**Product:** a pneumatic linear cylinder actuator for globe and gate control valves.

**Who needs it and why**
- Valve builders and process plants need to move large valves from a normal air supply, for both throttling and on-off duty.

**Performance**
- Valve travel: 80 mm.
- Thrust: at least 36 kN both opening and closing, at 6 bar and after friction.
- Closing thrust must land on the valve's seat, not inside the actuator.
- Continuous throttling at 6 bar. Supply may reach 10 bar, and nothing may yield.
- No set position is asked for when air fails.

**Must fit**
- Bonnet: 85 mm spigot and four M16 studs on a 120 mm circle, at 45° to the front. Keep two 16 mm through holes on the same circle, at front and back.
- Valve stem: M24 x 2, threaded for its top 40 mm. Its end stands 150 mm above the bonnet face when shut. It may not turn by more than 5°.
- Air: 3/8 NPT female connections, dry instrument air.
- Positioner and filter regulator: 6 kg together, on a carrier plate at the front with M8 screws. The plate is drilled to suit us.
- The positioner reads travel from a moving pin with an M8 thread.

**Size and handling**
- At most 420 x 420 mm in plan and 750 mm above the bonnet face, without accessories.
- At most 100 kg, lifted upright by crane.

**Environment and use**
- Process plant, indoors or outdoors, -20 to 80 °C.
- Travel readable on the spot in steps of 10 mm or finer.

**Volume and supply**
- 300 a year.
- We have a general machine shop with turning, milling, grinding, sheet work, welding and painting. Foundries, forges, moulders, platers, heat treaters and parts dealers supply the rest.

## Design

## Air both ways, because a spring costs too much width

The valve needs 36 kN in each direction. Allowing 8% for friction, the piston must make 39 kN at 6 bar, so it needs 39,100 / 0.6 = 65,200 mm² on its weaker side.

A return spring would give a set position without air, but nobody asks for one. The spring would have to push 36 kN itself, and the air would have to beat it and still deliver 36 kN. That is 72 kN, or a 391 mm bore before friction. Add about 71 mm for wall, rods and nuts, and it breaks the 420 mm limit. I use air on both sides and no spring.

## One wide piston in a standard pipe

The required area, plus the stem's, calls for a bore of at least 291 mm. Pipe of 323.9 mm cleans up to 318.5 mm outside and 298.5 mm inside. The next smaller pipe, 273 mm, gives a bore of about 253 mm and only 29 kN.

Two smaller pistons in tandem would add a second chamber: 80 mm of stroke, 35 mm of piston and about 30 mm of dividing wall. That takes the height past 750 mm.

With a 40 mm stem the areas are 700 and 687 cm². At 6 bar the thrust is 42.0 kN down and 41.2 kN up. At 10 bar it is 70.0 and 68.7 kN, and those figures load everything else.

## Holding the covers on

Flanges welded to the tube would pull it out of round, so it would have to be bored after welding. I clamp a plain tube between two steel covers with six M16 tie rods.

The rods stand on a 342 mm circle, just outside the tube. Their 27.4 mm washers then set the covers' diameter at 370 mm. At 65 N m each rod pulls 65 / (0.2 x 0.016) = 20.3 kN, together 122 kN against 70 kN of air. Four rods would leave only 81 kN.

The tube's hoop stress is 1 x 298.5 / (2 x 10) = 15 MPa. The 10 mm wall is there for its end faces and the seals' lead-ins.

The rods do two more jobs. Two opposite ones are longer and take lifting eye nuts. The two front ones hold bent steel brackets for the positioner's carrier.

## Joining an aluminium piston to the stem

The piston is 6061-T6 and weighs about 5.9 kg. An M24 nut above it would need about 21 mm of room in a 29 mm cover. I thread the piston itself and give it a 5 mm hub, which enters a shallow pocket in the top cover.

Downward thrust goes through the stem's shoulder. Outside the small O-ring's seat the shoulder has 554 mm², so 70 kN gives 126 MPa, or at most 202 MPa with the preload below, against about 276 MPa yield. A 32 mm stem would leave about 110 mm² and crush the aluminium.

Upward thrust goes through the thread. Tightening to 200 N m gives 200 / (0.2 x 0.024) = 41.7 kN, just above the 41.2 kN lift at 6 bar, but only if the friction factor is no higher than the guessed 0.2.

With the valve shut, 4 mm remains under the piston, so the seat takes the whole thrust. Shallow rings cut in the piston and covers let air in even when they touch.

## Standing over the valve

Separate columns between two plates would need many square joints. One cast steel yoke does it all: a foot for the bonnet, two legs and a top ring. At 300 a year a pattern is reasonable.

Each leg with its rib has about 2,300 mm², so 35 kN pulls it at about 15 MPa. Bending in the foot and ring matters more.

Eight M12 screws hold the bottom cover from below. At 34 N m they clamp with 8 x 14.2 = 113 kN against 70 kN.

## Gripping two stems that may not turn

A one-piece threaded coupling has to be turned to fit it, so it couldn't also reach over the yoke's ribs. A split clamp closes from front and back over both M24 x 2 threads. It engages 35 mm of the actuator's stem and 34 mm of the valve's. The actuator's stem is first turned until the threads fall in step.

The thread flanks push the halves apart with 70 x tan 30° / π = 13 kN. The two screws beside each stem squeeze with 28 kN. A 3 mm gap keeps the halves from meeting.

Notches 17 mm wide straddle the yoke's 12 mm ribs, which limits turning to about 2°. A key between stem and guide would need a slot in the surface that the seal runs on. The clamp also carries the pointer and the M8 hole for the feedback pin.

## Sealing and guiding

Nitrile O-rings do all the sealing. A filled PTFE strip guides the piston, with 0.2 mm of radial play where the aluminium has 0.5 mm, so metal never touches the bore.

A wrapped PTFE-lined bush in a brass guide carries the stem. The guide's flange is trapped between yoke and bottom cover and needs no screws.

## Making 300 a year

- **Yoke:** sand cast with 1.2° of draft, then milled and drilled on its working faces.
- **Covers:** machined from S235 plate and painted, with the seal faces masked.
- **Tube:** turned and honed, with its bore hard chromed. The mouths open to 301.4 mm so that the piston's O-ring enters uncut.
- **Piston:** turned, milled and anodised.
- **Stem:** 420 stainless, turned, ground and hard chromed.
- **Clamp halves:** 420 stainless, tapped as a bolted pair before the gap is milled, then hardened.
- **Rods:** cold-drawn 304 bar.
- **Brackets, pointer, scale and rating plate:** laser-cut sheet.

Seals, wear strip, bush, eye nuts and fasteners are bought.

## Building it from the bottom up

The guide gets its bush and O-rings and drops into the yoke. The bottom cover goes over it and is screwed from below. The tube follows, then piston and stem as one unit, then the top cover. Rods, brackets, washers and nuts close the cylinder, and the eye nuts go on last. Scale, plate, clamp and pointer finish it.

## Check against the brief

- **Thrust, 36 kN:** not shown yet. The weaker direction gives 41.2 kN, or 37.9 kN after a guessed 8% friction. Breakaway friction must be measured and stay below 5.2 kN.
- **Travel and seating:** met, with 80 mm and 4 mm in reserve.
- **10 bar without yielding:** to be tested. The rods see 129 MPa from preload, at most 204 MPa with the air's pull, and the stem's 21 mm neck 70,000 / 346 = 202 MPa on average. Bending in the yoke, covers and piston must be worked out before a proof test.
- **Continuous throttling at 6 bar:** to be tested. I estimate a peak of 225 MPa at the neck. The thread roots are sharper, and their life has to be calculated first. Full reversals at 10 bar on every stroke would tire it, so the buyer must be asked to regulate to 6 bar.
- **Plan and height:** met, 373 x 378 mm and 667 mm.
- **Mass:** met, about 87 kg: covers 37, yoke 22, tube 11, piston and stem 8.5, clamp 4, the rest 4.5.
- **Lifting:** met with a spreader beam, so that both eye nuts are pulled straight up. Each is rated at 450 kg.
- **Bonnet, valve stem, air connections and feedback pin:** met. The foot has an 85 mm bore, with four 18 mm and two 16 mm holes on 120 mm; both covers have 3/8 NPT. Turning is about 2° against 5°.
- **Accessories:** met. With the weight 100 mm in front of the rods, the brackets see about 60 MPa against 235 MPa yield.
- **Travel reading:** met, in 5 mm steps.
- **-20 to 80 °C and outdoor use:** to be tested.

These weak spots stay open:
- The piston's O-ring is squeezed 12% when centred, but about 9% on one side when the piston lies over on its strip. Unless it seals at -20 °C, its groove must get shallower.
- The stem's single O-ring must also wipe it, and changing that ring means taking off the yoke, or opening the cylinder and drawing the stem. The guide needs a wiper.
- Above 6 bar the lift exceeds the piston's preload, which must rise past 68.7 kN, on a wider shoulder.
- The clamp screws may not be tightened beyond 34 N m. They bend the front half, which is weakest at its M8 hole, to about 28,400 x 34 / 2,350 = 410 MPa. A hardness that stands this has yet to be set.
- The steel covers depend on dry air, which the brief promises.

design.py (build123d, millimetres) builds the pieces and their assembly, and ends with product, the parts list, where each made piece names the folder of its shop programs. Its other words: bodies: what moves as one, the first standing still; joins: how the copies of a body hold; joints: a tree, each at 0 in the pose drawn; holds_by: the pair that keeps a setting, or hand, or load; flexible: thin and springy; stops: copies that meet at the end of a range; order: each copy with the way it comes from, and how far; show: about six seconds of the product at work; stands: false if it is held, hung or bolted down; mounted: what a wall, door or bench holds; part_of: the larger machine; in_place: wound, tied or threaded where it sits; yearly: how many are made in a year; spec: the ratings, loads, sizes and flows of such a product.

FILE: design.py
"""Double-acting pneumatic cylinder actuator for a control valve: 687 cm2, 80 mm stroke, 10 bar."""
import math

from build123d import *


# Yoke: z = 0 is the face that stands on the valve's bonnet
YOKE_H = 410
LEG_OUT, LEG_IN, LEG_W, LEG_EDGE_R = 117, 102, 120, 5
HEEL_X, HEEL_Z, HEEL_R = 100, 62, 5  # the leg's outside sweeps in to the foot
INSTEP_X, INSTEP_Z = 86, 72  # and so does its inside
SHOULDER_R, ARCH_R = 25, 10
RIB_X, RIB_T, RIB_R = 70, 12, 3
RIB_ROOT_R = 3
LIP_Y, LIP_R, LIP_BLEND_R = 93, 145, 25  # foot and top ring bow out in front of the legs and behind them
FOOT_T, PAD_D, PAD_H = 24, 150, 3
BONNET_BORE, BONNET_PCD, BONNET_HOLE, BONNET_SIDE_HOLE = 85, 120, 18, 16  # bonnet spigot 85, four M16 studs
RING_T, RING_BORE = 20, 54  # only the guide's nose enters this bore, so it fits one way up
YOKE_PCD, YOKE_SCREWS, YOKE_SCREW_L = 160, 8, 40  # class A2-70
SEAT_X, SEAT_Y = 87, 17  # milled seats of the yoke screws
DRAFT = 1.2  # from the parting through the ribs
STOCK = 3  # on the casting's machined faces
SEAT_CUTTER_R = 10  # the seats run out in this radius

# Cylinder
COVER_D, BOTTOM_RIM, TOP_RIM = 370, 15, 18
BOTTOM_T, TOP_T = 28, 29  # rim and spigot
TUBE_D, TUBE_L = 318.5, 143
BORE, SPIGOT_PLAY = 298.5, 0.2
TUBE_LEAD_IN, TUBE_LEAD_ANGLE = 4, 20  # the tube's mouths are wider than the piston's O-ring
LEAD_IN, LEAD_ANGLE = 2, 30  # where the guide and its bush enter their bores
RECESS_OUT, RECESS_IN, RECESS_DEPTH = 138, 100, 4  # radii and depth of the air spaces
PORT_D, PORT_PITCH, PORT_R, TOP_PORT_ANGLE = 17.15, 25.4 / 18, 125, 150  # 3/8 NPT; its 1 in 16 taper is drawn straight
PORT_DRILL, PORT_THREAD_L = 14.75, 19.5  # to the taper tap's tip
BOTTOM_PORT_ANGLE = 90  # clear of the legs
ROD_D, ROD_PITCH, ROD_PCD, RODS = 16, 2, 342, 6
ROD_BELOW, ROD_ABOVE, EYE_ROD_ABOVE = 23, 25, 45
ROD_HOLE, ROD_THREAD_RUN = 17.5, 8
EDGE = 0.3  # broken edges

# O-rings (free bore, cord), each tight on the floor of its groove (diameter, width, start); the sliding two are squeezed 12 %
COVER_RING, COVER_GROOVE = (290, 3.5), (293, 4.5, 4.5)
PISTON_RING, PISTON_GROOVE = (280, 7), (286.2, 9.5, 5)
GUIDE_RING, GUIDE_GROOVE = (53, 3.55), (54.5, 4.8, 26)
STEM_RING, STEM_GROOVE = (40, 3.55), (46.2, 4.8, 5)
HUB_RING, HUB_SEAT_D, HUB_SEAT_DEPTH = (25, 2), 29, 1.6

# Piston and guide
STROKE = 80  # rated; the room left under the piston lets the whole thrust load the valve's seat
PISTON_T, PISTON_PLAY = 35, 1
HUB_D, HUB_H, HUB_PLAY = 120, 5, 1  # the hub carries the piston's bending, and enters a pocket of the top cover
HUB_CLEAR_D, HUB_CLEAR_DEPTH = 24.5, 5  # the piston's thread starts beyond the run-out of the stem's
SPANNER_HOLE, SPANNER_DEPTH, SPANNER_PCD = 8.2, 8, 90  # for a face pin spanner with 8 mm pins
WEAR_T, WEAR_W, WEAR_PLAY, WEAR_GAP, WEAR_GROOVE = 1.5, 10, 0.4, 6, (295.1, 10.2, 19)  # still free at 85 C
GUIDE_D, GUIDE_L, GUIDE_NOSE_D, GUIDE_NOSE, GUIDE_BORE, GUIDE_PLAY = 60, 45, 52, 13, 40.3, 0.1
GUIDE_FLANGE_D, GUIDE_FLANGE_T, GUIDE_END_PLAY = 72, 5, 0.2
BUSH_D, BUSH_L, BUSH_OVERSIZE = 44, 30, 0.08  # ISO 3547 wrapped bush

# Stem and clamp
STEM_D, STEM_PLAY = 40, 0.08  # as ground; its chrome brings it to f7, the fit of its bush
STEM_THREAD, STEM_PITCH = 24, 2  # M24 x 2, which the valve's stem must have too
STEM_CONE_Z, STEM_CONE_L, STEM_CONE_D, STEM_BLEND_R = 199, 10, 28, 10
STEM_END_Z = 156  # the clamp's lower half is left for the valve's stem
NECK_D, NECK_R = 21, 2.5  # a full-radius thread relief, since the thrust reverses
THREAD_CHAMFER, THREAD_RUN_OUT, STEM_ROOT_R = 1.5, 3, 1
SOCKET_AF, SOCKET_DEPTH, SOCKET_DRILL, SOCKET_DRILL_DEPTH = 12, 12, 12.2, 18  # for a hexagon key in the stem's upper end
CLAMP_Z, CLAMP_L, CLAMP_H, CLAMP_T, CLAMP_GAP, CLAMP_CHAMFER = 153.5, 155, 75, 25, 3, 5
NOTCH_X, NOTCH_W = 62.5, 17  # wide enough for the rib as it is cast
CLAMP_SCREW_X, CLAMP_SCREW_Z, CLAMP_CBORE_D, CLAMP_CBORE = 80, 40, 22, 7
CLAMP_SCREW_L = 45  # class A2-70, tightened to 34 N m and no more, since the halves bridge the stem
POINTER_AT = (59, -15)
POINTER_L, POINTER_W, POINTER_T, POINTER_TIP, POINTER_NOSE = 28, 9, 2.5, 10, 2  # its upper edge is read

# Brackets
BRACKET_T, BRACKET_W, BRACKET_REACH, BRACKET_DROP, BRACKET_END_R, BRACKET_CORNER_R = 3, 40, 45, 46, 15, 4
BRACKET_BEND_R = 3
BRACKET_SLOT, BRACKET_SLOT_DROP = (15, 9), 34

# Scale and rating plate
SHEET_T = 1
SCALE_X, SCALE_W, SCALE_L, SCALE_SCREWS, SCALE_SLOT = 89, 16, 130, 112, (9, 4.5)
TICK_STEP, TICK_W, TICK_DEPTH, TICK_MARGIN, TICK_SHORT, TICK_LONG = 5, 0.3, 0.3, 1, 5, 9
PLATE_Y, PLATE_Z, PLATE_SIZE, PLATE_PINS, PLATE_HOLE, CORNER_R = 28, 180, (40, 120), (30, 110), 3, 2

# Fasteners
M12, M12_CLEAR, M4, M4_CLEAR, SMALL_SCREW_L = 12, 13.5, 4, 4.5, 8
YOKE_SCREW_TAP, FEEDBACK_TAP, POINTER_TAP = (M12, 10.2, 20, 23), (8, 6.8, 8, 10), (M4, 3.3, 9, 12)  # thread, drill and their depths
NUT_AF, NUT_H, FLAT_WASHER = 24, 14.8, (13, 24, 2.5)
LOCK_WASHER, SCREW_WASHER, SMALL_WASHER = (16.2, 27.4, 3.5), (12.2, 21.1, 2.5), (4.1, 7.6, 0.9)  # DIN 127 B, pressed flat
EYE_BOSS_D, EYE_TOP_D, EYE_BOSS_H, EYE_R, EYE_WIRE, EYE_Z = 30.5, 26, 23, 21, 13, 35.5
HEX_HEAD, CAP_HEAD, CAP_SOCKET, PAN_HEAD, PAN_RECESS = (18, 7.5), (18, 12), (10, 6.6), (8, 3.1), (4.4, 1, 2)
PIN_D, PIN_OVER, PIN_RIDGE_R, PIN_L, PIN_HEAD, PIN_HOLE_DEPTH = 2.5, 2.7, 0.2, 6, (4.4, 1.5), 7

# Places that follow from the sizes
SLOPE = math.tan(math.radians(DRAFT))
RING_Z = YOKE_H - RING_T
TUBE_Z = YOKE_H + BOTTOM_RIM
TOP_Z = TUBE_Z + TUBE_L + TOP_RIM
PISTON_Z = TOP_Z - TOP_T - STROKE - PISTON_T
SEAT_RESERVE = PISTON_Z - YOKE_H - BOTTOM_T
GUIDE_Z = YOKE_H - GUIDE_FLANGE_T - GUIDE_NOSE
PISTON_H = PISTON_T + HUB_H
STEM_TOP_Z = PISTON_Z + PISTON_H - 1
NECK_L = NECK_R + math.sqrt(NECK_R ** 2 - (NECK_R - (STEM_THREAD - NECK_D) / 2) ** 2)
CLAMP_FACE = CLAMP_GAP / 2 + CLAMP_T
POINTER_Z = CLAMP_Z + CLAMP_H / 2
SCALE_Z = POINTER_Z + POINTER_T + STROKE / 2
CLAMPED_L = TOP_Z - YOKE_H
PLATE_PLANE = Plane((-LEG_OUT - SLOPE * (LEG_W / 2 - PLATE_Y), PLATE_Y, PLATE_Z), x_dir=(-SLOPE, -1, 0), z_dir=(-1, SLOPE, 0))
ON_BASE = (Align.CENTER, Align.CENTER, Align.MIN)
HANGING = (Align.CENTER, Align.CENTER, Align.MAX)


def polar(r, angle):
    return r * math.cos(math.radians(angle)), r * math.sin(math.radians(angle))


def grid(width, height):
    return [(x * width / 2, y * height / 2) for x in (-1, 1) for y in (-1, 1)]


ROD_XY = [polar(ROD_PCD / 2, k * 360 / RODS) for k in range(RODS)]
YOKE_SCREW_XY = [polar(YOKE_PCD / 2, (k + 0.5) * 360 / YOKE_SCREWS) for k in range(YOKE_SCREWS)]
BONNET_XY = [polar(BONNET_PCD / 2, 45 + 90 * k) for k in range(4)]
BONNET_SIDE_XY = [(0, side * BONNET_PCD / 2) for side in (-1, 1)]
TOP_PORT_XY, BOTTOM_PORT_XY = polar(PORT_R, TOP_PORT_ANGLE), polar(PORT_R, BOTTOM_PORT_ANGLE)
SPANNER_XY = [(side * SPANNER_PCD / 2, 0) for side in (-1, 1)]
CLAMP_SCREW_XZ = grid(CLAMP_SCREW_X, CLAMP_SCREW_Z)
SCALE_SCREW_Z = [SCALE_Z + side * SCALE_SCREWS / 2 for side in (-1, 1)]
TICKS = [(at - STROKE / 2, TICK_SHORT if at % (STROKE / 4) else TICK_LONG) for at in range(0, STROKE + 1, TICK_STEP)]
BACK_FACE_R = RIB_X - 0.3  # the pad is faced up to the ribs
# Seats of the bonnet nuts and the yoke screws, milled in from both sides: y of the cutter's tip, z of its axis, half its run
SEATS = [(RIB_T / 2, FOOT_T + SEAT_CUTTER_R, PAD_D / 2), (SEAT_Y, RING_Z - SEAT_CUTTER_R, SEAT_X)]
LEAD_STEP = LEAD_IN * math.tan(math.radians(LEAD_ANGLE))
TUBE_LEAD_STEP = TUBE_LEAD_IN * math.tan(math.radians(TUBE_LEAD_ANGLE))


def revolved(*points):
    """A solid of revolution about z from (radius, z) corners."""
    with BuildPart() as solid:
        with BuildSketch(Plane.XZ):
            Polygon(*points, align=None)
        revolve(axis=Axis.Z)
    return solid.part


def band(inner_d, outer_d, z, height):
    return revolved((inner_d / 2, z), (outer_d / 2, z), (outer_d / 2, z + height), (inner_d / 2, z + height))


def blind_thread(d, drill, depth, drill_depth):
    """The room of a blind tapped hole that runs from z = 0 down."""
    return revolved((0, 0), (0, -drill_depth), (drill / 2, -drill_depth), (drill / 2, -depth), (d / 2, -depth), (d / 2, 0))


def drafted_slab(z0, z1, way=1):
    """A level plate that has these faces at the legs' edges and thickens toward the parting; way -1: a gap, which narrows."""
    crown, fall = way * SLOPE * LEG_W / 2, way * SLOPE * (LIP_R - LEG_W / 2)
    with BuildPart() as slab:
        with BuildSketch(Plane.YZ):
            Polygon((0, z0 - crown), (LIP_R, z0 + fall), (LIP_R, z1 - fall), (0, z1 + crown), (-LIP_R, z1 - fall), (-LIP_R, z0 + fall), align=None)
        extrude(amount=LIP_R, both=True)
    return slab.part


def make_yoke_casting():
    """The yoke as cast, before its bores are cored."""
    edge, crown = LEG_W / 2, SLOPE * LEG_W / 2
    sole, floor, ceiling, roof = PAD_H, FOOT_T - PAD_H, RING_Z - STOCK, YOKE_H + STOCK
    with BuildSketch(Plane.XZ) as outside:  # at the parting
        x = LEG_OUT + crown + 0.3
        with BuildLine():
            Polyline((HEEL_X + crown, sole - crown), (0, sole - crown), (0, roof + crown), (x, roof + crown), (x, HEEL_Z))
            TangentArc((x, HEEL_Z), (HEEL_X + crown, sole - crown), tangent=(0, -1))
        make_face()
        fillet(outside.vertices().group_by(Axis.Y)[-1].sort_by(Axis.X)[-1], SHOULDER_R)
        fillet(outside.vertices().group_by(Axis.Y)[0].sort_by(Axis.X)[-1], HEEL_R)
        mirror(about=Plane.YZ)
    with BuildSketch(Plane.XZ.offset(edge)) as window:  # at the legs' front edge
        with BuildLine():
            Polyline((INSTEP_X, floor), (0, floor), (0, ceiling), (LEG_IN, ceiling), (LEG_IN, INSTEP_Z))
            TangentArc((LEG_IN, INSTEP_Z), (INSTEP_X, floor), tangent=(0, -1))
        make_face()
        fillet(window.vertices().group_by(Axis.Y)[-1].sort_by(Axis.X)[-1], ARCH_R)
        mirror(about=Plane.YZ)
    with BuildSketch() as lip:
        with Locations((0, LIP_R - LIP_Y)):
            Circle(LIP_R)
        Rectangle(2 * LEG_OUT, LEG_W)
        fillet(lip.vertices().filter_by(lambda v: abs(v.X) < LEG_IN and v.Y < 0), LIP_BLEND_R)
        split(bisect_by=Plane.XZ.offset(edge))
    with BuildPart() as yoke:
        block = extrude(outside.sketch, LIP_Y + 1, dir=(0, -1, 0), taper=DRAFT)
        with BuildSketch() as plan:  # the legs' rounded edges
            Polygon((-LEG_OUT - crown, 0), (-LEG_OUT, -edge), (LEG_OUT, -edge), (LEG_OUT + crown, 0), align=None)
            fillet(plan.vertices().group_by(Axis.Y)[0], LEG_EDGE_R)
        extrude(amount=2 * YOKE_H, mode=Mode.INTERSECT)
        extrude(window.sketch, edge, dir=(0, 1, 0), taper=DRAFT, mode=Mode.SUBTRACT)
        lips = extrude(lip.sketch, 2 * YOKE_H, mode=Mode.PRIVATE) & block
        add(lips - drafted_slab(floor, ceiling, -1))
        mirror(about=Plane.XZ)
        r, rise = PAD_D / 2, 2 * STOCK
        pads = revolved((0, -rise), (r - rise, -rise), (r + rise, rise), (r + rise, FOOT_T - rise), (r - rise, FOOT_T + rise), (0, FOOT_T + rise))
        add(pads & drafted_slab(-STOCK, FOOT_T + STOCK))
        with BuildSketch(Plane.XY.offset(floor - PAD_H)):
            with Locations(*[(side * (RIB_X + LEG_IN + RIB_R) / 2, 0) for side in (-1, 1)]):
                RectangleRounded(LEG_IN + RIB_R - RIB_X, RIB_T, RIB_R)
        extrude(amount=RING_Z - floor + PAD_H)
        fillet(yoke.edges().filter_by(lambda e: abs(abs(e.center().Y) - RIB_T / 2) < 0.01 and abs(e.center().X) > INSTEP_X), RIB_ROOT_R)
    return yoke.part


def make_yoke():
    r = SEAT_CUTTER_R
    with BuildPart() as yoke:
        add(make_yoke_casting())
        split(bisect_by=Plane.XY, keep=Keep.TOP)
        split(bisect_by=Plane.XY.offset(YOKE_H), keep=Keep.BOTTOM)
        for start, z, half in SEATS:
            for side in (-1, 1):
                with BuildSketch(Plane.XZ.offset(side * start)):
                    with Locations((0, z)):
                        SlotCenterToCenter(2 * half, 2 * r)
                extrude(amount=side * LIP_Y, mode=Mode.SUBTRACT)
        with Locations((0, 0, FOOT_T)):
            Cylinder(BACK_FACE_R, 2 * STOCK, align=ON_BASE, mode=Mode.SUBTRACT)
        for places, d in (([(0, 0)], BONNET_BORE), (BONNET_XY, BONNET_HOLE), (BONNET_SIDE_XY, BONNET_SIDE_HOLE)):
            with Locations(*places):
                Cylinder(d / 2, FOOT_T + r, align=ON_BASE, mode=Mode.SUBTRACT)
        with Locations((0, 0, YOKE_H)):
            CounterBoreHole(RING_BORE / 2, GUIDE_FLANGE_D / 2, GUIDE_FLANGE_T, RING_T + r)
            with Locations(*YOKE_SCREW_XY):
                Hole(M12_CLEAR / 2, RING_T + 1)
        with Locations(*[Plane.XZ * Pos(SCALE_X, z) for z in SCALE_SCREW_Z]):
            Hole(M4 / 2, RIB_T)
        with Locations(*[PLATE_PLANE * Pos(at) for at in grid(*PLATE_PINS)]):
            Hole(PIN_D / 2, PIN_HOLE_DEPTH)
    return yoke.part


def make_cover(thickness, rim, port):
    """A cover with its outer face on z = 0 and its spigot up."""
    groove_d, groove_w, groove_at = COVER_GROOVE
    spigot_d = BORE - SPIGOT_PLAY
    with BuildPart() as cover:
        Cylinder(COVER_D / 2, rim, align=ON_BASE)
        Cylinder(spigot_d / 2, thickness, align=ON_BASE)
        chamfer(cover.edges().filter_by(GeomType.CIRCLE).filter_by(lambda e: e.radius > TUBE_D / 2 or e.center().Z > rim + 1), EDGE)
        add(band(groove_d, BORE, rim + groove_at, groove_w), mode=Mode.SUBTRACT)
        add(band(2 * RECESS_IN, 2 * RECESS_OUT, thickness - RECESS_DEPTH, RECESS_DEPTH), mode=Mode.SUBTRACT)
        with Locations(*ROD_XY):
            Hole(ROD_HOLE / 2)
        with Locations(Location((*port, 0), (180, 0, 0))):
            add(blind_thread(PORT_D, PORT_DRILL, PORT_THREAD_L, thickness), mode=Mode.SUBTRACT)
    return cover.part


def make_top_cover():
    with BuildPart() as cover:
        add(make_cover(TOP_T, TOP_RIM, (TOP_PORT_XY[0], -TOP_PORT_XY[1])))  # it is fitted spigot down
        with Locations((0, 0, TOP_T)):
            Hole(HUB_D / 2 + HUB_PLAY, HUB_H + HUB_PLAY)
    return cover.part


def make_bottom_cover():
    with BuildPart() as cover:
        add(make_cover(BOTTOM_T, BOTTOM_RIM, BOTTOM_PORT_XY))
        Hole(GUIDE_D / 2)
        Cone(GUIDE_D / 2 + LEAD_STEP, GUIDE_D / 2, LEAD_IN, align=ON_BASE, mode=Mode.SUBTRACT)
        with Locations(*[Location((x, y, 0), (180, 0, 0)) for x, y in YOKE_SCREW_XY]):
            add(blind_thread(*YOKE_SCREW_TAP), mode=Mode.SUBTRACT)
    return cover.part


def make_tube():
    with BuildPart() as tube:
        Cylinder(TUBE_D / 2, TUBE_L, align=ON_BASE)
        chamfer(tube.edges().filter_by(GeomType.CIRCLE), EDGE)
        r, mouth = BORE / 2, BORE / 2 + TUBE_LEAD_STEP
        add(revolved((0, 0), (mouth, 0), (r, TUBE_LEAD_IN), (r, TUBE_L - TUBE_LEAD_IN), (mouth, TUBE_L), (0, TUBE_L)), mode=Mode.SUBTRACT)
    return tube.part


def make_piston():
    """It is tightened against the stem's shoulder to 200 N m, with locking compound: a pin spanner holds the hub, a key turns the stem."""
    with BuildPart() as piston:
        Cylinder((BORE - PISTON_PLAY) / 2, PISTON_T, align=ON_BASE)
        chamfer(piston.edges().filter_by(GeomType.CIRCLE), 1)
        Cylinder(HUB_D / 2, PISTON_H, align=ON_BASE)
        for d, width, at in (PISTON_GROOVE, WEAR_GROOVE):
            add(band(d, BORE, at, width), mode=Mode.SUBTRACT)
        for z in (0, PISTON_T - RECESS_DEPTH):
            add(band(2 * RECESS_IN, 2 * RECESS_OUT, z, RECESS_DEPTH), mode=Mode.SUBTRACT)
        with Locations(Rot(180, 0, 0)):
            CounterBoreHole(STEM_THREAD / 2, HUB_CLEAR_D / 2, HUB_CLEAR_DEPTH)
            Hole(HUB_SEAT_D / 2, HUB_SEAT_DEPTH)
        with Locations(*[(x, y, PISTON_H) for x, y in SPANNER_XY]):
            Hole(SPANNER_HOLE / 2, SPANNER_DEPTH)
    return piston.part


def make_stem():
    """With its lower end on z = 0."""
    cone, shoulder, top = STEM_CONE_Z - STEM_END_Z, PISTON_Z - STEM_END_Z, STEM_TOP_Z - STEM_END_Z
    r, thread, neck, c = (STEM_D - STEM_PLAY) / 2, STEM_THREAD / 2, NECK_D / 2, THREAD_CHAMFER
    with BuildPart() as stem:
        with BuildSketch(Plane.XZ) as outline:
            with BuildLine():
                Polyline((neck + NECK_R, cone), (STEM_CONE_D / 2, cone), (r, cone + STEM_CONE_L), (r, shoulder - EDGE), (r - EDGE, shoulder), (thread, shoulder),
                         (thread, top - c), (thread - c, top), (0, top), (0, 0), (thread - c, 0), (thread, c), (thread, cone - NECK_L))
                ThreePointArc((thread, cone - NECK_L), (neck, cone - NECK_R), (neck + NECK_R, cone))
            make_face()
            fillet(outline.vertices().sort_by_distance((r, cone + STEM_CONE_L))[0], STEM_BLEND_R)
            fillet(outline.vertices().sort_by_distance((thread, shoulder))[0], STEM_ROOT_R)
        revolve(axis=Axis.Z)
        with Locations((0, 0, top)):
            Hole(SOCKET_DRILL / 2, SOCKET_DRILL_DEPTH)
        with BuildSketch(Plane.XY.offset(top)):
            RegularPolygon(SOCKET_AF / 2, 6, major_radius=False)
        extrude(amount=-SOCKET_DEPTH, mode=Mode.SUBTRACT)
    return stem.part


def make_guide():
    with BuildPart() as guide:
        Cylinder(GUIDE_NOSE_D / 2, GUIDE_NOSE, align=ON_BASE)
        with Locations((0, 0, GUIDE_NOSE)):
            Cylinder((GUIDE_FLANGE_D - GUIDE_PLAY) / 2, GUIDE_FLANGE_T - GUIDE_END_PLAY, align=ON_BASE)
            Cylinder((GUIDE_D - GUIDE_PLAY) / 2, GUIDE_L - GUIDE_NOSE, align=ON_BASE)
        ends = guide.edges().filter_by(GeomType.CIRCLE).group_by(Axis.Z)
        chamfer(ends[0] + ends[-1], 1)
        with Locations((0, 0, GUIDE_L)):
            CounterBoreHole(GUIDE_BORE / 2, BUSH_D / 2, BUSH_L)
            Cone(BUSH_D / 2, BUSH_D / 2 + LEAD_STEP / 2, LEAD_IN / 2, align=HANGING, mode=Mode.SUBTRACT)
        add(band(GUIDE_GROOVE[0], GUIDE_D, GUIDE_GROOVE[2], GUIDE_GROOVE[1]), mode=Mode.SUBTRACT)
        add(band(STEM_D, STEM_GROOVE[0], STEM_GROOVE[2], STEM_GROOVE[1]), mode=Mode.SUBTRACT)
    return guide.part


def make_clamp_half(side, screw_hole):
    """The notches straddle the yoke's ribs. The halves are tapped as one, bolted face to face, before the gap is milled, and stay a pair."""
    with BuildPart() as half:
        with BuildSketch() as plan:
            with Locations((0, side * (CLAMP_GAP + CLAMP_T) / 2)):
                Rectangle(CLAMP_L, CLAMP_T)
            chamfer(plan.vertices().filter_by(lambda v: abs(v.Y) > CLAMP_T), CLAMP_CHAMFER)
            with Locations(*[(end * (NOTCH_X + CLAMP_T / 2), 0) for end in (-1, 1)]):
                Rectangle(CLAMP_T, NOTCH_W, mode=Mode.SUBTRACT)
            Circle(STEM_THREAD / 2, mode=Mode.SUBTRACT)
        extrude(amount=CLAMP_H / 2, both=True)
        with Locations(*[Plane.XZ * Pos(at) for at in CLAMP_SCREW_XZ]):
            Hole(screw_hole / 2)
    return half.part

def make_front_clamp():
    face = Plane.XZ.offset(CLAMP_FACE)
    with BuildPart() as half:
        add(make_clamp_half(-1, M12_CLEAR))
        with Locations(*[face * Pos(at) for at in CLAMP_SCREW_XZ]):
            Hole(CLAMP_CBORE_D / 2, CLAMP_CBORE)
        with Locations(face):  # M8 for the positioner's feedback pin
            add(blind_thread(*FEEDBACK_TAP), mode=Mode.SUBTRACT)
        with Locations((*POINTER_AT, CLAMP_H / 2)):
            add(blind_thread(*POINTER_TAP), mode=Mode.SUBTRACT)
    return half.part


def make_rear_clamp():
    return make_clamp_half(1, M12)


def make_rod(above):
    with BuildPart() as rod:
        Cylinder(ROD_D / 2, ROD_BELOW + CLAMPED_L + above, align=ON_BASE)
        chamfer(rod.edges().filter_by(GeomType.CIRCLE), THREAD_CHAMFER)
    return rod.part


def make_tie_rod():
    return make_rod(ROD_ABOVE)


def make_eye_rod():
    return make_rod(EYE_ROD_ABOVE)


def bracket_tongue():
    """Outline of the bracket's level leg, from the bend back round the tie rod."""
    bend, half = BRACKET_REACH - BRACKET_T - BRACKET_BEND_R, BRACKET_W / 2
    touch = polar(BRACKET_END_R, math.degrees(math.atan2(-bend, half) + math.acos(BRACKET_END_R / math.hypot(bend, half))))
    return (half, -bend), touch, (0, BRACKET_END_R), (-touch[0], touch[1]), (-half, -bend)


def make_bracket():
    """Its underside on z = 0, the tie rod on the z axis."""
    a, b, c, d, e = bracket_tongue()
    leg = BRACKET_DROP - BRACKET_T - BRACKET_BEND_R
    with BuildPart() as bracket:
        with BuildSketch():
            with BuildLine():
                Polyline(d, e, a, b)
                ThreePointArc(b, c, d)
            make_face()
            Circle(ROD_HOLE / 2, mode=Mode.SUBTRACT)
        extrude(amount=BRACKET_T)
        revolve(bracket.faces().sort_by(Axis.Y)[0], Axis((0, a[1], -BRACKET_BEND_R), (1, 0, 0)), 90)
        with BuildSketch(Plane.XZ.offset(BRACKET_REACH)) as flap:
            with Locations((0, -BRACKET_BEND_R - leg / 2)):
                Rectangle(BRACKET_W, leg)
            fillet(flap.vertices().group_by(Axis.Y)[0], BRACKET_CORNER_R)
            with Locations((0, BRACKET_T - BRACKET_SLOT_DROP)):
                SlotOverall(*BRACKET_SLOT, rotation=90, mode=Mode.SUBTRACT)
        extrude(amount=-BRACKET_T)
    return bracket.part


def make_pointer():
    r = POINTER_W / 2
    with BuildPart() as pointer:
        with BuildSketch():
            Circle(r)
            Polygon((0, -r), (POINTER_L - POINTER_TIP, -r), (POINTER_L, r - POINTER_NOSE), (POINTER_L, r), (0, r), align=None)
            Circle(M4_CLEAR / 2, mode=Mode.SUBTRACT)
        extrude(amount=POINTER_T)
    return pointer.part


def make_scale():
    with BuildPart() as scale_strip:
        with BuildSketch():
            RectangleRounded(SCALE_W, SCALE_L, CORNER_R)
            with GridLocations(0, SCALE_SCREWS, 1, 2):
                SlotOverall(*SCALE_SLOT, rotation=90, mode=Mode.SUBTRACT)
        extrude(amount=SHEET_T)
        with BuildSketch(Plane.XY.offset(SHEET_T)):
            for y, length in TICKS:
                with Locations((TICK_MARGIN + (length - SCALE_W) / 2, y)):
                    Rectangle(length, TICK_W)
        extrude(amount=-TICK_DEPTH, mode=Mode.SUBTRACT)
    return scale_strip.part


def make_rating_plate():
    with BuildPart() as plate:
        with BuildSketch():
            RectangleRounded(*PLATE_SIZE, CORNER_R)
            with Locations(*grid(*PLATE_PINS)):
                Circle(PLATE_HOLE / 2, mode=Mode.SUBTRACT)
        extrude(amount=SHEET_T)
    return plate.part


# Bought parts
def make_o_ring(bore, cord):
    """With the bore that it takes on the floor of its groove."""
    with BuildPart() as ring:
        Torus((bore + cord) / 2, cord / 2)
    return ring.part


def make_wear_ring():
    with BuildPart() as ring:
        add(band(BORE - WEAR_PLAY - 2 * WEAR_T, BORE - WEAR_PLAY, -WEAR_W / 2, WEAR_W))
        with Locations(Location((BORE / 2, 0, 0), (45, 0, 0))):  # the scarf joint
            Box(4 * WEAR_T, WEAR_GAP, 3 * WEAR_W, mode=Mode.SUBTRACT)
    return ring.part


def make_bush():
    with BuildPart() as bush:
        Cylinder((BUSH_D + BUSH_OVERSIZE) / 2, BUSH_L, align=ON_BASE)
        Hole(STEM_D / 2)
        chamfer(bush.edges().filter_by(GeomType.CIRCLE), 0.4)
    return bush.part


def hexagon(af, height):
    """A nut's or bolt head's hexagon with its corners turned off."""
    r, c = af / 2, af / 16
    with BuildPart() as blank:
        with BuildSketch():
            RegularPolygon(r, 6, major_radius=False)
        extrude(amount=height)
        add(revolved((0, 0), (r - 0.1, 0), (r + 2 * c, 1.2 * c), (r + 2 * c, height - 1.2 * c), (r - 0.1, height), (0, height)), mode=Mode.INTERSECT)
    return blank.part


def shank(d, length):
    c = d / 20
    return revolved((0, 0), (0, -length), (d / 2 - c, -length), (d / 2, c - length), (d / 2, 0))


def make_nut():
    with BuildPart() as nut:
        add(hexagon(NUT_AF, NUT_H))
        Hole(ROD_D / 2)
    return nut.part


def make_lock_washer(bore, outside, thick):
    with BuildPart() as washer:
        add(band(bore, outside, 0, thick))
        with Locations(Location((outside / 2, 0, thick / 2), (30, 0, 0))):  # the slanting split
            Box(outside / 2, thick / 5, 4 * thick, mode=Mode.SUBTRACT)
    return washer.part


def make_flat_washer():
    return band(*FLAT_WASHER[:2], 0, FLAT_WASHER[2])


def make_eye_nut():
    with BuildPart() as eye:
        Cone(EYE_BOSS_D / 2, EYE_TOP_D / 2, EYE_BOSS_H, align=ON_BASE)
        fillet(eye.edges().sort_by(Axis.Z)[-1], 2)
        with Locations(Location((0, 0, EYE_Z), (0, 90, 0))):
            Torus(EYE_R, EYE_WIRE / 2)
        Hole(ROD_D / 2, EYE_Z)
    return eye.part


def make_yoke_screw():
    with BuildPart() as screw:
        add([hexagon(*HEX_HEAD), shank(M12, YOKE_SCREW_L)])
    return screw.part


def make_clamp_screw():
    with BuildPart() as screw:
        Cylinder(CAP_HEAD[0] / 2, CAP_HEAD[1], align=ON_BASE)
        chamfer(screw.edges().sort_by(Axis.Z)[-1], 1.1)
        with BuildSketch(Plane.XY.offset(CAP_HEAD[1])):
            RegularPolygon(CAP_SOCKET[0] / 2, 6, major_radius=False)
        extrude(amount=-CAP_SOCKET[1], mode=Mode.SUBTRACT)
        add(shank(M12, CLAMP_SCREW_L))
    return screw.part


def make_small_screw():
    with BuildPart() as screw:
        Cylinder(PAN_HEAD[0] / 2, PAN_HEAD[1], align=ON_BASE)
        fillet(screw.edges().sort_by(Axis.Z)[-1], 1.7)
        with BuildSketch(Plane.XY.offset(PAN_HEAD[1])):
            Rectangle(*PAN_RECESS[:2])
            Rectangle(*PAN_RECESS[:2], rotation=90)
        extrude(amount=-PAN_RECESS[2], mode=Mode.SUBTRACT)
        add(shank(M4, SMALL_SCREW_L))
    return screw.part


def make_drive_rivet():
    with BuildPart() as pin:
        Cylinder(PIN_HEAD[0] / 2, PIN_HEAD[1], align=ON_BASE)
        fillet(pin.edges().sort_by(Axis.Z)[-1], 1.3)
        add(shank(PIN_D, PIN_L))
        with BuildSketch():  # the ridges that the grooves throw up
            with PolarLocations(PIN_OVER / 2 - PIN_RIDGE_R, 3):
                Circle(PIN_RIDGE_R)
        extrude(amount=1 - PIN_L)
    return pin.part


def in_groove(groove, z, way=1):
    return z + way * (groove[2] + groove[1] / 2)


EYE_RODS, BRACKET_RODS = (0, 3), (4, 5)
PLAIN_RODS = [k for k in range(RODS) if k not in EYE_RODS]

if __name__ == "__main__":
    tie_rod, eye_rod, bracket, nut, eye_nut = make_tie_rod(), make_eye_rod(), make_bracket(), make_nut(), make_eye_nut()
    lock_washer, screw_washer, small_washer = make_lock_washer(*LOCK_WASHER), make_lock_washer(*SCREW_WASHER), make_lock_washer(*SMALL_WASHER)
    yoke_screw, flat_washer, clamp_screw, small_screw, drive_rivet = make_yoke_screw(), make_flat_washer(), make_clamp_screw(), make_small_screw(), make_drive_rivet()
    cover_ring = make_o_ring(COVER_GROOVE[0], COVER_RING[1])
    flip = Rot(180, 0, 0)
    # where each washer and nut bears: six on top, then six below
    seats = [Pos(x, y, TOP_Z + BRACKET_T * (k in BRACKET_RODS)) * Rot(0, 0, 15 if k in BRACKET_RODS else -15) for k, (x, y) in enumerate(ROD_XY)]
    seats += [Pos(x, y, YOKE_H) * Rot(0, 0, -15) * flip for x, y in ROD_XY]
    yoke_seats = [Pos(x, y, RING_Z - FLAT_WASHER[2]) * flip for x, y in YOKE_SCREW_XY]
    small_seats = [Pos(*POINTER_AT, POINTER_Z + POINTER_T), *[Plane.XZ.offset(RIB_T / 2 + SHEET_T) * Pos(SCALE_X, z) for z in SCALE_SCREW_Z]]
    assembly = Compound(children=[
        Location() * make_yoke(),  # Yoke-1
        Pos(0, 0, YOKE_H) * make_bottom_cover(),  # Bottom cover-1
        Pos(0, 0, TUBE_Z) * make_tube(),  # Cylinder tube-1
        Pos(0, 0, TOP_Z) * flip * make_top_cover(),  # Top cover-1
        Pos(0, 0, in_groove(COVER_GROOVE, TUBE_Z)) * cover_ring,  # Cover O-ring-1
        Pos(0, 0, in_groove(COVER_GROOVE, TUBE_Z + TUBE_L, -1)) * cover_ring,  # Cover O-ring-2
        Pos(0, 0, GUIDE_Z) * make_guide(),  # Stem guide-1
        Pos(0, 0, GUIDE_Z + GUIDE_L - BUSH_L) * make_bush(),  # Dry bearing-1
        Pos(0, 0, in_groove(GUIDE_GROOVE, GUIDE_Z)) * make_o_ring(GUIDE_GROOVE[0], GUIDE_RING[1]),  # Guide O-ring-1
        Pos(0, 0, in_groove(STEM_GROOVE, GUIDE_Z)) * make_o_ring(STEM_GROOVE[0] - 2 * STEM_RING[1], STEM_RING[1]),  # Stem O-ring-1
        Pos(0, 0, STEM_END_Z) * make_stem(),  # Stem-1
        Pos(0, 0, PISTON_Z) * make_piston(),  # Piston-1
        Pos(0, 0, PISTON_Z + HUB_SEAT_DEPTH / 2) * make_o_ring(*HUB_RING),  # Hub O-ring-1
        Pos(0, 0, in_groove(PISTON_GROOVE, PISTON_Z)) * make_o_ring(PISTON_GROOVE[0], PISTON_RING[1]),  # Piston O-ring-1
        Pos(0, 0, in_groove(WEAR_GROOVE, PISTON_Z)) * make_wear_ring(),  # Wear ring-1
        Pos(0, 0, CLAMP_Z) * make_front_clamp(),  # Front clamp half-1
        Pos(0, 0, CLAMP_Z) * make_rear_clamp(),  # Rear clamp half-1
        *[Plane.XZ.offset(CLAMP_FACE - CLAMP_CBORE) * Pos(x, CLAMP_Z + z) * clamp_screw for x, z in CLAMP_SCREW_XZ],  # Clamp screw
        Pos(*POINTER_AT, POINTER_Z) * make_pointer(),  # Pointer-1
        Plane.XZ.offset(RIB_T / 2) * Pos(SCALE_X, SCALE_Z) * make_scale(),  # Travel scale-1
        *[seat * small_washer for seat in small_seats],  # Small lock washer
        *[seat * Pos(0, 0, SMALL_WASHER[2]) * small_screw for seat in small_seats],  # Pan screw
        PLATE_PLANE * make_rating_plate(),  # Rating plate-1
        *[PLATE_PLANE * Pos(x, y, SHEET_T) * drive_rivet for x, y in grid(*PLATE_PINS)],  # Drive rivet
        *[Pos(x, y, RING_Z) * flip * flat_washer for x, y in YOKE_SCREW_XY],  # Flat washer
        *[seat * screw_washer for seat in yoke_seats],  # Screw lock washer
        *[seat * Pos(0, 0, SCREW_WASHER[2]) * yoke_screw for seat in yoke_seats],  # Yoke screw
        *[Pos(*ROD_XY[k], YOKE_H - ROD_BELOW) * tie_rod for k in PLAIN_RODS],  # Tie rod
        *[Pos(*ROD_XY[k], YOKE_H - ROD_BELOW) * eye_rod for k in EYE_RODS],  # Long tie rod
        *[Pos(*ROD_XY[k], TOP_Z) * bracket for k in BRACKET_RODS],  # Bracket
        *[seat * lock_washer for seat in seats],  # Lock washer
        *[seat * Pos(0, 0, LOCK_WASHER[2]) * nut for seat in seats],  # Nut
        *[Pos(*ROD_XY[k], TOP_Z + LOCK_WASHER[2] + NUT_H) * eye_nut for k in EYE_RODS],  # Eye nut
    ])


def copies(name, last, first=1):
    return [f"{name}-{k}" for k in range(first, last + 1)]


def put(names, way, travel):
    return {"put": [names] if isinstance(names, str) else names, "from": list(way), "travel": travel}


def thread(male, d, pitch, z0, z1):
    return {"male": male, "d": d, "pitch": pitch, "from": [0, 0, z0], "to": [0, 0, z1]}


def rod_threads(above):
    top = ROD_BELOW + CLAMPED_L
    return [thread(True, ROD_D, ROD_PITCH, 0, ROD_BELOW + ROD_THREAD_RUN), thread(True, ROD_D, ROD_PITCH, top - ROD_THREAD_RUN, top + above)]


def o_ring(size):
    return {"bought": f"ORING {size[0]}x{size[1]}", "material": "rubber NBR", "finish": "black rubber"}


def stainless(name):
    return {"bought": name, "material": "stainless steel A2", "finish": "stainless steel"}


def spring_washer(size, grams):
    return {**stainless("spring lock washer M{}, DIN 127 B, {} x {} x {}".format(int(size[0]), *size)), "grams": grams}


UP, DOWN, FRONT, BACK = (0, 0, 1), (0, 0, -1), (0, -1, 0), (0, 1, 0)
PAINT = "light grey paint"
BAR = 10
AREA = math.pi / 4 * (BORE ** 2 - STEM_D ** 2)
CLAMP_THREAD = [thread(False, STEM_THREAD, STEM_PITCH, -CLAMP_H / 2, CLAMP_H / 2)]

product = {
    "name": "Double-acting pneumatic cylinder actuator",
    "yearly": 300,
    "pieces": {
        "Yoke": {"folder": "yoke", "material": "cast steel", "finish": PAINT},
        "Bottom cover": {"folder": "bottom_cover", "material": "mild steel S235", "finish": PAINT},
        "Top cover": {"folder": "top_cover", "material": "mild steel S235", "finish": PAINT},
        "Cylinder tube": {"folder": "tube", "material": "mild steel S235", "finish": PAINT, "inside": "chrome"},  # hard chrome in the bore only
        "Piston": {"folder": "piston", "material": "aluminium 6061-T6", "finish": "anodised aluminium",
                   "threads": [thread(False, STEM_THREAD, STEM_PITCH, HUB_CLEAR_DEPTH, PISTON_H)]},
        "Stem": {"folder": "stem", "material": "stainless steel 420", "finish": "chrome",  # the bar is bought quenched and tempered
                 "threads": [thread(True, STEM_THREAD, STEM_PITCH, 0, STEM_CONE_Z - NECK_L - STEM_END_Z),
                             thread(True, STEM_THREAD, STEM_PITCH, PISTON_Z + THREAD_RUN_OUT - STEM_END_Z, STEM_TOP_Z - STEM_END_Z)]},
        "Stem guide": {"folder": "guide", "material": "brass C360", "finish": "brass"},
        "Front clamp half": {"folder": "front_clamp", "material": "stainless steel 420", "finish": "stainless steel", "threads": CLAMP_THREAD},
        "Rear clamp half": {"folder": "rear_clamp", "material": "stainless steel 420", "finish": "stainless steel", "threads": CLAMP_THREAD},
        # The rods are of cold-drawn bar, which is stronger than annealed 304
        "Tie rod": {"folder": "tie_rod", "material": "stainless steel 304", "finish": "stainless steel", "threads": rod_threads(ROD_ABOVE)},
        "Long tie rod": {"folder": "long_tie_rod", "material": "stainless steel 304", "finish": "stainless steel", "threads": rod_threads(EYE_ROD_ABOVE)},
        "Bracket": {"folder": "bracket", "material": "mild steel S235", "finish": "zinc steel"},
        "Pointer": {"folder": "pointer", "material": "stainless steel 304", "finish": "stainless steel"},
        "Travel scale": {"folder": "scale", "material": "stainless steel 304", "finish": "stainless steel"},
        "Rating plate": {"folder": "rating_plate", "material": "stainless steel 304", "finish": "stainless steel"},
        "Cover O-ring": o_ring(COVER_RING),
        "Piston O-ring": o_ring(PISTON_RING),
        "Guide O-ring": o_ring(GUIDE_RING),
        "Stem O-ring": o_ring(STEM_RING),
        "Hub O-ring": o_ring(HUB_RING),
        "Wear ring": {"bought": f"piston guide strip, filled PTFE, {WEAR_W} x {WEAR_T}, scarf cut for bore {BORE}", "material": "PTFE", "finish": "brown plastic", "grams": 40, "flexible": True},
        "Dry bearing": {"bought": f"wrapped composite bush {STEM_D} x {BUSH_D} x {BUSH_L}", "material": "mild steel strip with sintered bronze and PTFE lining", "finish": "tin-plated steel", "grams": 60},
        "Eye nut": {"bought": "lifting eye nut M16, forged, 450 kg", "material": "forged steel C15E", "finish": "zinc steel", "grams": 190,
                    "threads": [thread(False, ROD_D, ROD_PITCH, 0, EYE_BOSS_H)]},
        "Nut": stainless("ISO4032 M16"),
        "Lock washer": spring_washer(LOCK_WASHER, 9),
        "Screw lock washer": spring_washer(SCREW_WASHER, 4),
        "Small lock washer": spring_washer(SMALL_WASHER, 0.2),
        "Yoke screw": stainless(f"ISO4017 M12x{YOKE_SCREW_L}"),
        "Flat washer": stainless("ISO7089 M12"),
        "Clamp screw": stainless(f"ISO4762 M12x{CLAMP_SCREW_L}"),
        "Pan screw": stainless(f"ISO7045 M4x{SMALL_SCREW_L}"),
        "Drive rivet": {"bought": f"grooved pin {PIN_D} x {PIN_L}, round head, steel, ISO 8746", "material": "mild steel", "finish": "zinc steel", "grams": 0.3},
    },
    "bodies": {
        "frame": ["Yoke-1"],
        "stem": ["Stem-1", "Piston-1", "Hub O-ring-1", "Piston O-ring-1", "Wear ring-1", "Front clamp half-1", "Rear clamp half-1",
                 *copies("Clamp screw", 4), "Pointer-1", "Small lock washer-1", "Pan screw-1"],
    },
    "joins": [["Front clamp half-1", "Stem-1", "clamp"], ["Rear clamp half-1", "Stem-1", "clamp"],
              ["Piston-1", "Stem-1", "glue"], *[[screw, "Rear clamp half-1", "glue"] for screw in copies("Clamp screw", 4)],  # locking compound in the threads
              ["Dry bearing-1", "Stem guide-1", "press"], *[[rivet, "Yoke-1", "press"] for rivet in copies("Drive rivet", 4)]],
    # On its valve the seat ends the stroke at 0 and air holds the setting; off the valve the piston reaches the bottom cover and seal friction holds it
    "joints": [{"name": "stroke", "type": "slide", "on": "frame", "moves": "stem", "at": [0, 0, YOKE_H], "axis": UP, "range": [-SEAT_RESERVE, STROKE],
                "holds_by": ["Piston O-ring-1", "Cylinder tube-1"]}],
    "stops": [{"joint": "stroke", "at": STROKE, "between": ["Piston-1", "Top cover-1"]},
              {"joint": "stroke", "at": -SEAT_RESERVE, "between": ["Piston-1", "Bottom cover-1"]}],
    "order": [
        {"put": ["Yoke-1"]},
        {"group": "guide", "steps": [{"put": ["Stem guide-1"]}, put("Dry bearing-1", UP, 35), put("Stem O-ring-1", DOWN, 15), put("Guide O-ring-1", UP, 25)]},
        put("@guide", UP, 25),
        put("Bottom cover-1", UP, 35),
        *[{"put": copies(name, first + 3, first), "path": [[0, 0, -45], [0, side * 140, 0]]}
          for name in ("Flat washer", "Screw lock washer", "Yoke screw") for first, side in ((1, 1), (5, -1))],
        put("Cover O-ring-1", UP, 15),
        put("Cylinder tube-1", UP, 20),
        {"group": "piston", "steps": [{"put": ["Stem-1"]}, put("Hub O-ring-1", UP, 40), put("Piston-1", UP, 40), put("Piston O-ring-1", DOWN, 15),
                                      {"put": ["Wear ring-1"], "in_place": "wound"}]},
        put("@piston", UP, 420),
        {"group": "lid", "steps": [{"put": ["Top cover-1"]}, put("Cover O-ring-2", DOWN, 15)]},
        put("@lid", UP, 20),
        put([*copies("Tie rod", 4), *copies("Long tie rod", 2)], UP, 210),
        put(copies("Bracket", 2), UP, 70),
        put(copies("Lock washer", RODS), UP, 50),
        put(copies("Nut", RODS), UP, 50),
        put(copies("Lock washer", 2 * RODS, RODS + 1), DOWN, 30),
        put(copies("Nut", 2 * RODS, RODS + 1), DOWN, 30),
        put(copies("Eye nut", 2), UP, 35),
        put("Travel scale-1", FRONT, 60),
        put(copies("Small lock washer", 3, 2), FRONT, 60),
        put(copies("Pan screw", 3, 2), FRONT, 60),
        put("Rating plate-1", PLATE_PLANE.z_dir, 10),
        put(copies("Drive rivet", 4), PLATE_PLANE.z_dir, 10),
        put("Rear clamp half-1", BACK, 110),
        {"group": "clamp", "steps": [{"put": ["Front clamp half-1"]}, put("Pointer-1", UP, 10), put("Small lock washer-1", UP, 10), put("Pan screw-1", UP, 15)]},
        put("@clamp", FRONT, 110),
        put(copies("Clamp screw", 4), FRONT, 60),
    ],
    "show": [{"move": {"stroke": STROKE}, "seconds": 2}, {"move": {"stroke": STROKE / 2}, "seconds": 1.2},
             {"move": {"stroke": 3 * STROKE / 4}, "seconds": 0.8}, {"move": {"stroke": 0}, "seconds": 2}],
    "stands": False,
    "mounted": ["Yoke-1"],
    "part_of": "control valve",

    "spec": {
        "size": [None, None, round(TOP_Z + LOCK_WASHER[2] + NUT_H + EYE_Z + EYE_R + EYE_WIRE / 2)],
        "mates": [["Top cover-1", "3/8 NPT"], ["Bottom cover-1", "3/8 NPT"], ["Yoke-1", f"PCD {BONNET_PCD}"]],
        "work": [{"drive": "stroke", "by": "fluid", "out": "stroke", "travel": STROKE, "newtons": 40400, "rated": round(0.6 * AREA)}],  # lifting, at 6 bar
        "flows": [{"of": "air", "bar": BAR, "in": [*port, mouth], "out": [*polar(PORT_R, 0), chamber], "open": {"stroke": end}, "bore": 14}
                  for port, mouth, chamber, end in ((TOP_PORT_XY, TOP_Z - 2, TOP_Z - TOP_T + 2, STROKE), (BOTTOM_PORT_XY, YOKE_H + 2, YOKE_H + BOTTOM_T - 2, -SEAT_RESERVE))],
        "loads": [{"in": "Cylinder tube-1", "bar": BAR}, {"joint": "stroke", "newtons": round(BAR / 10 * math.pi / 4 * BORE ** 2)},
                  *[{"on": eye, "newtons": 1000, "way": UP} for eye in copies("Eye nut", 2)]],
    },
}
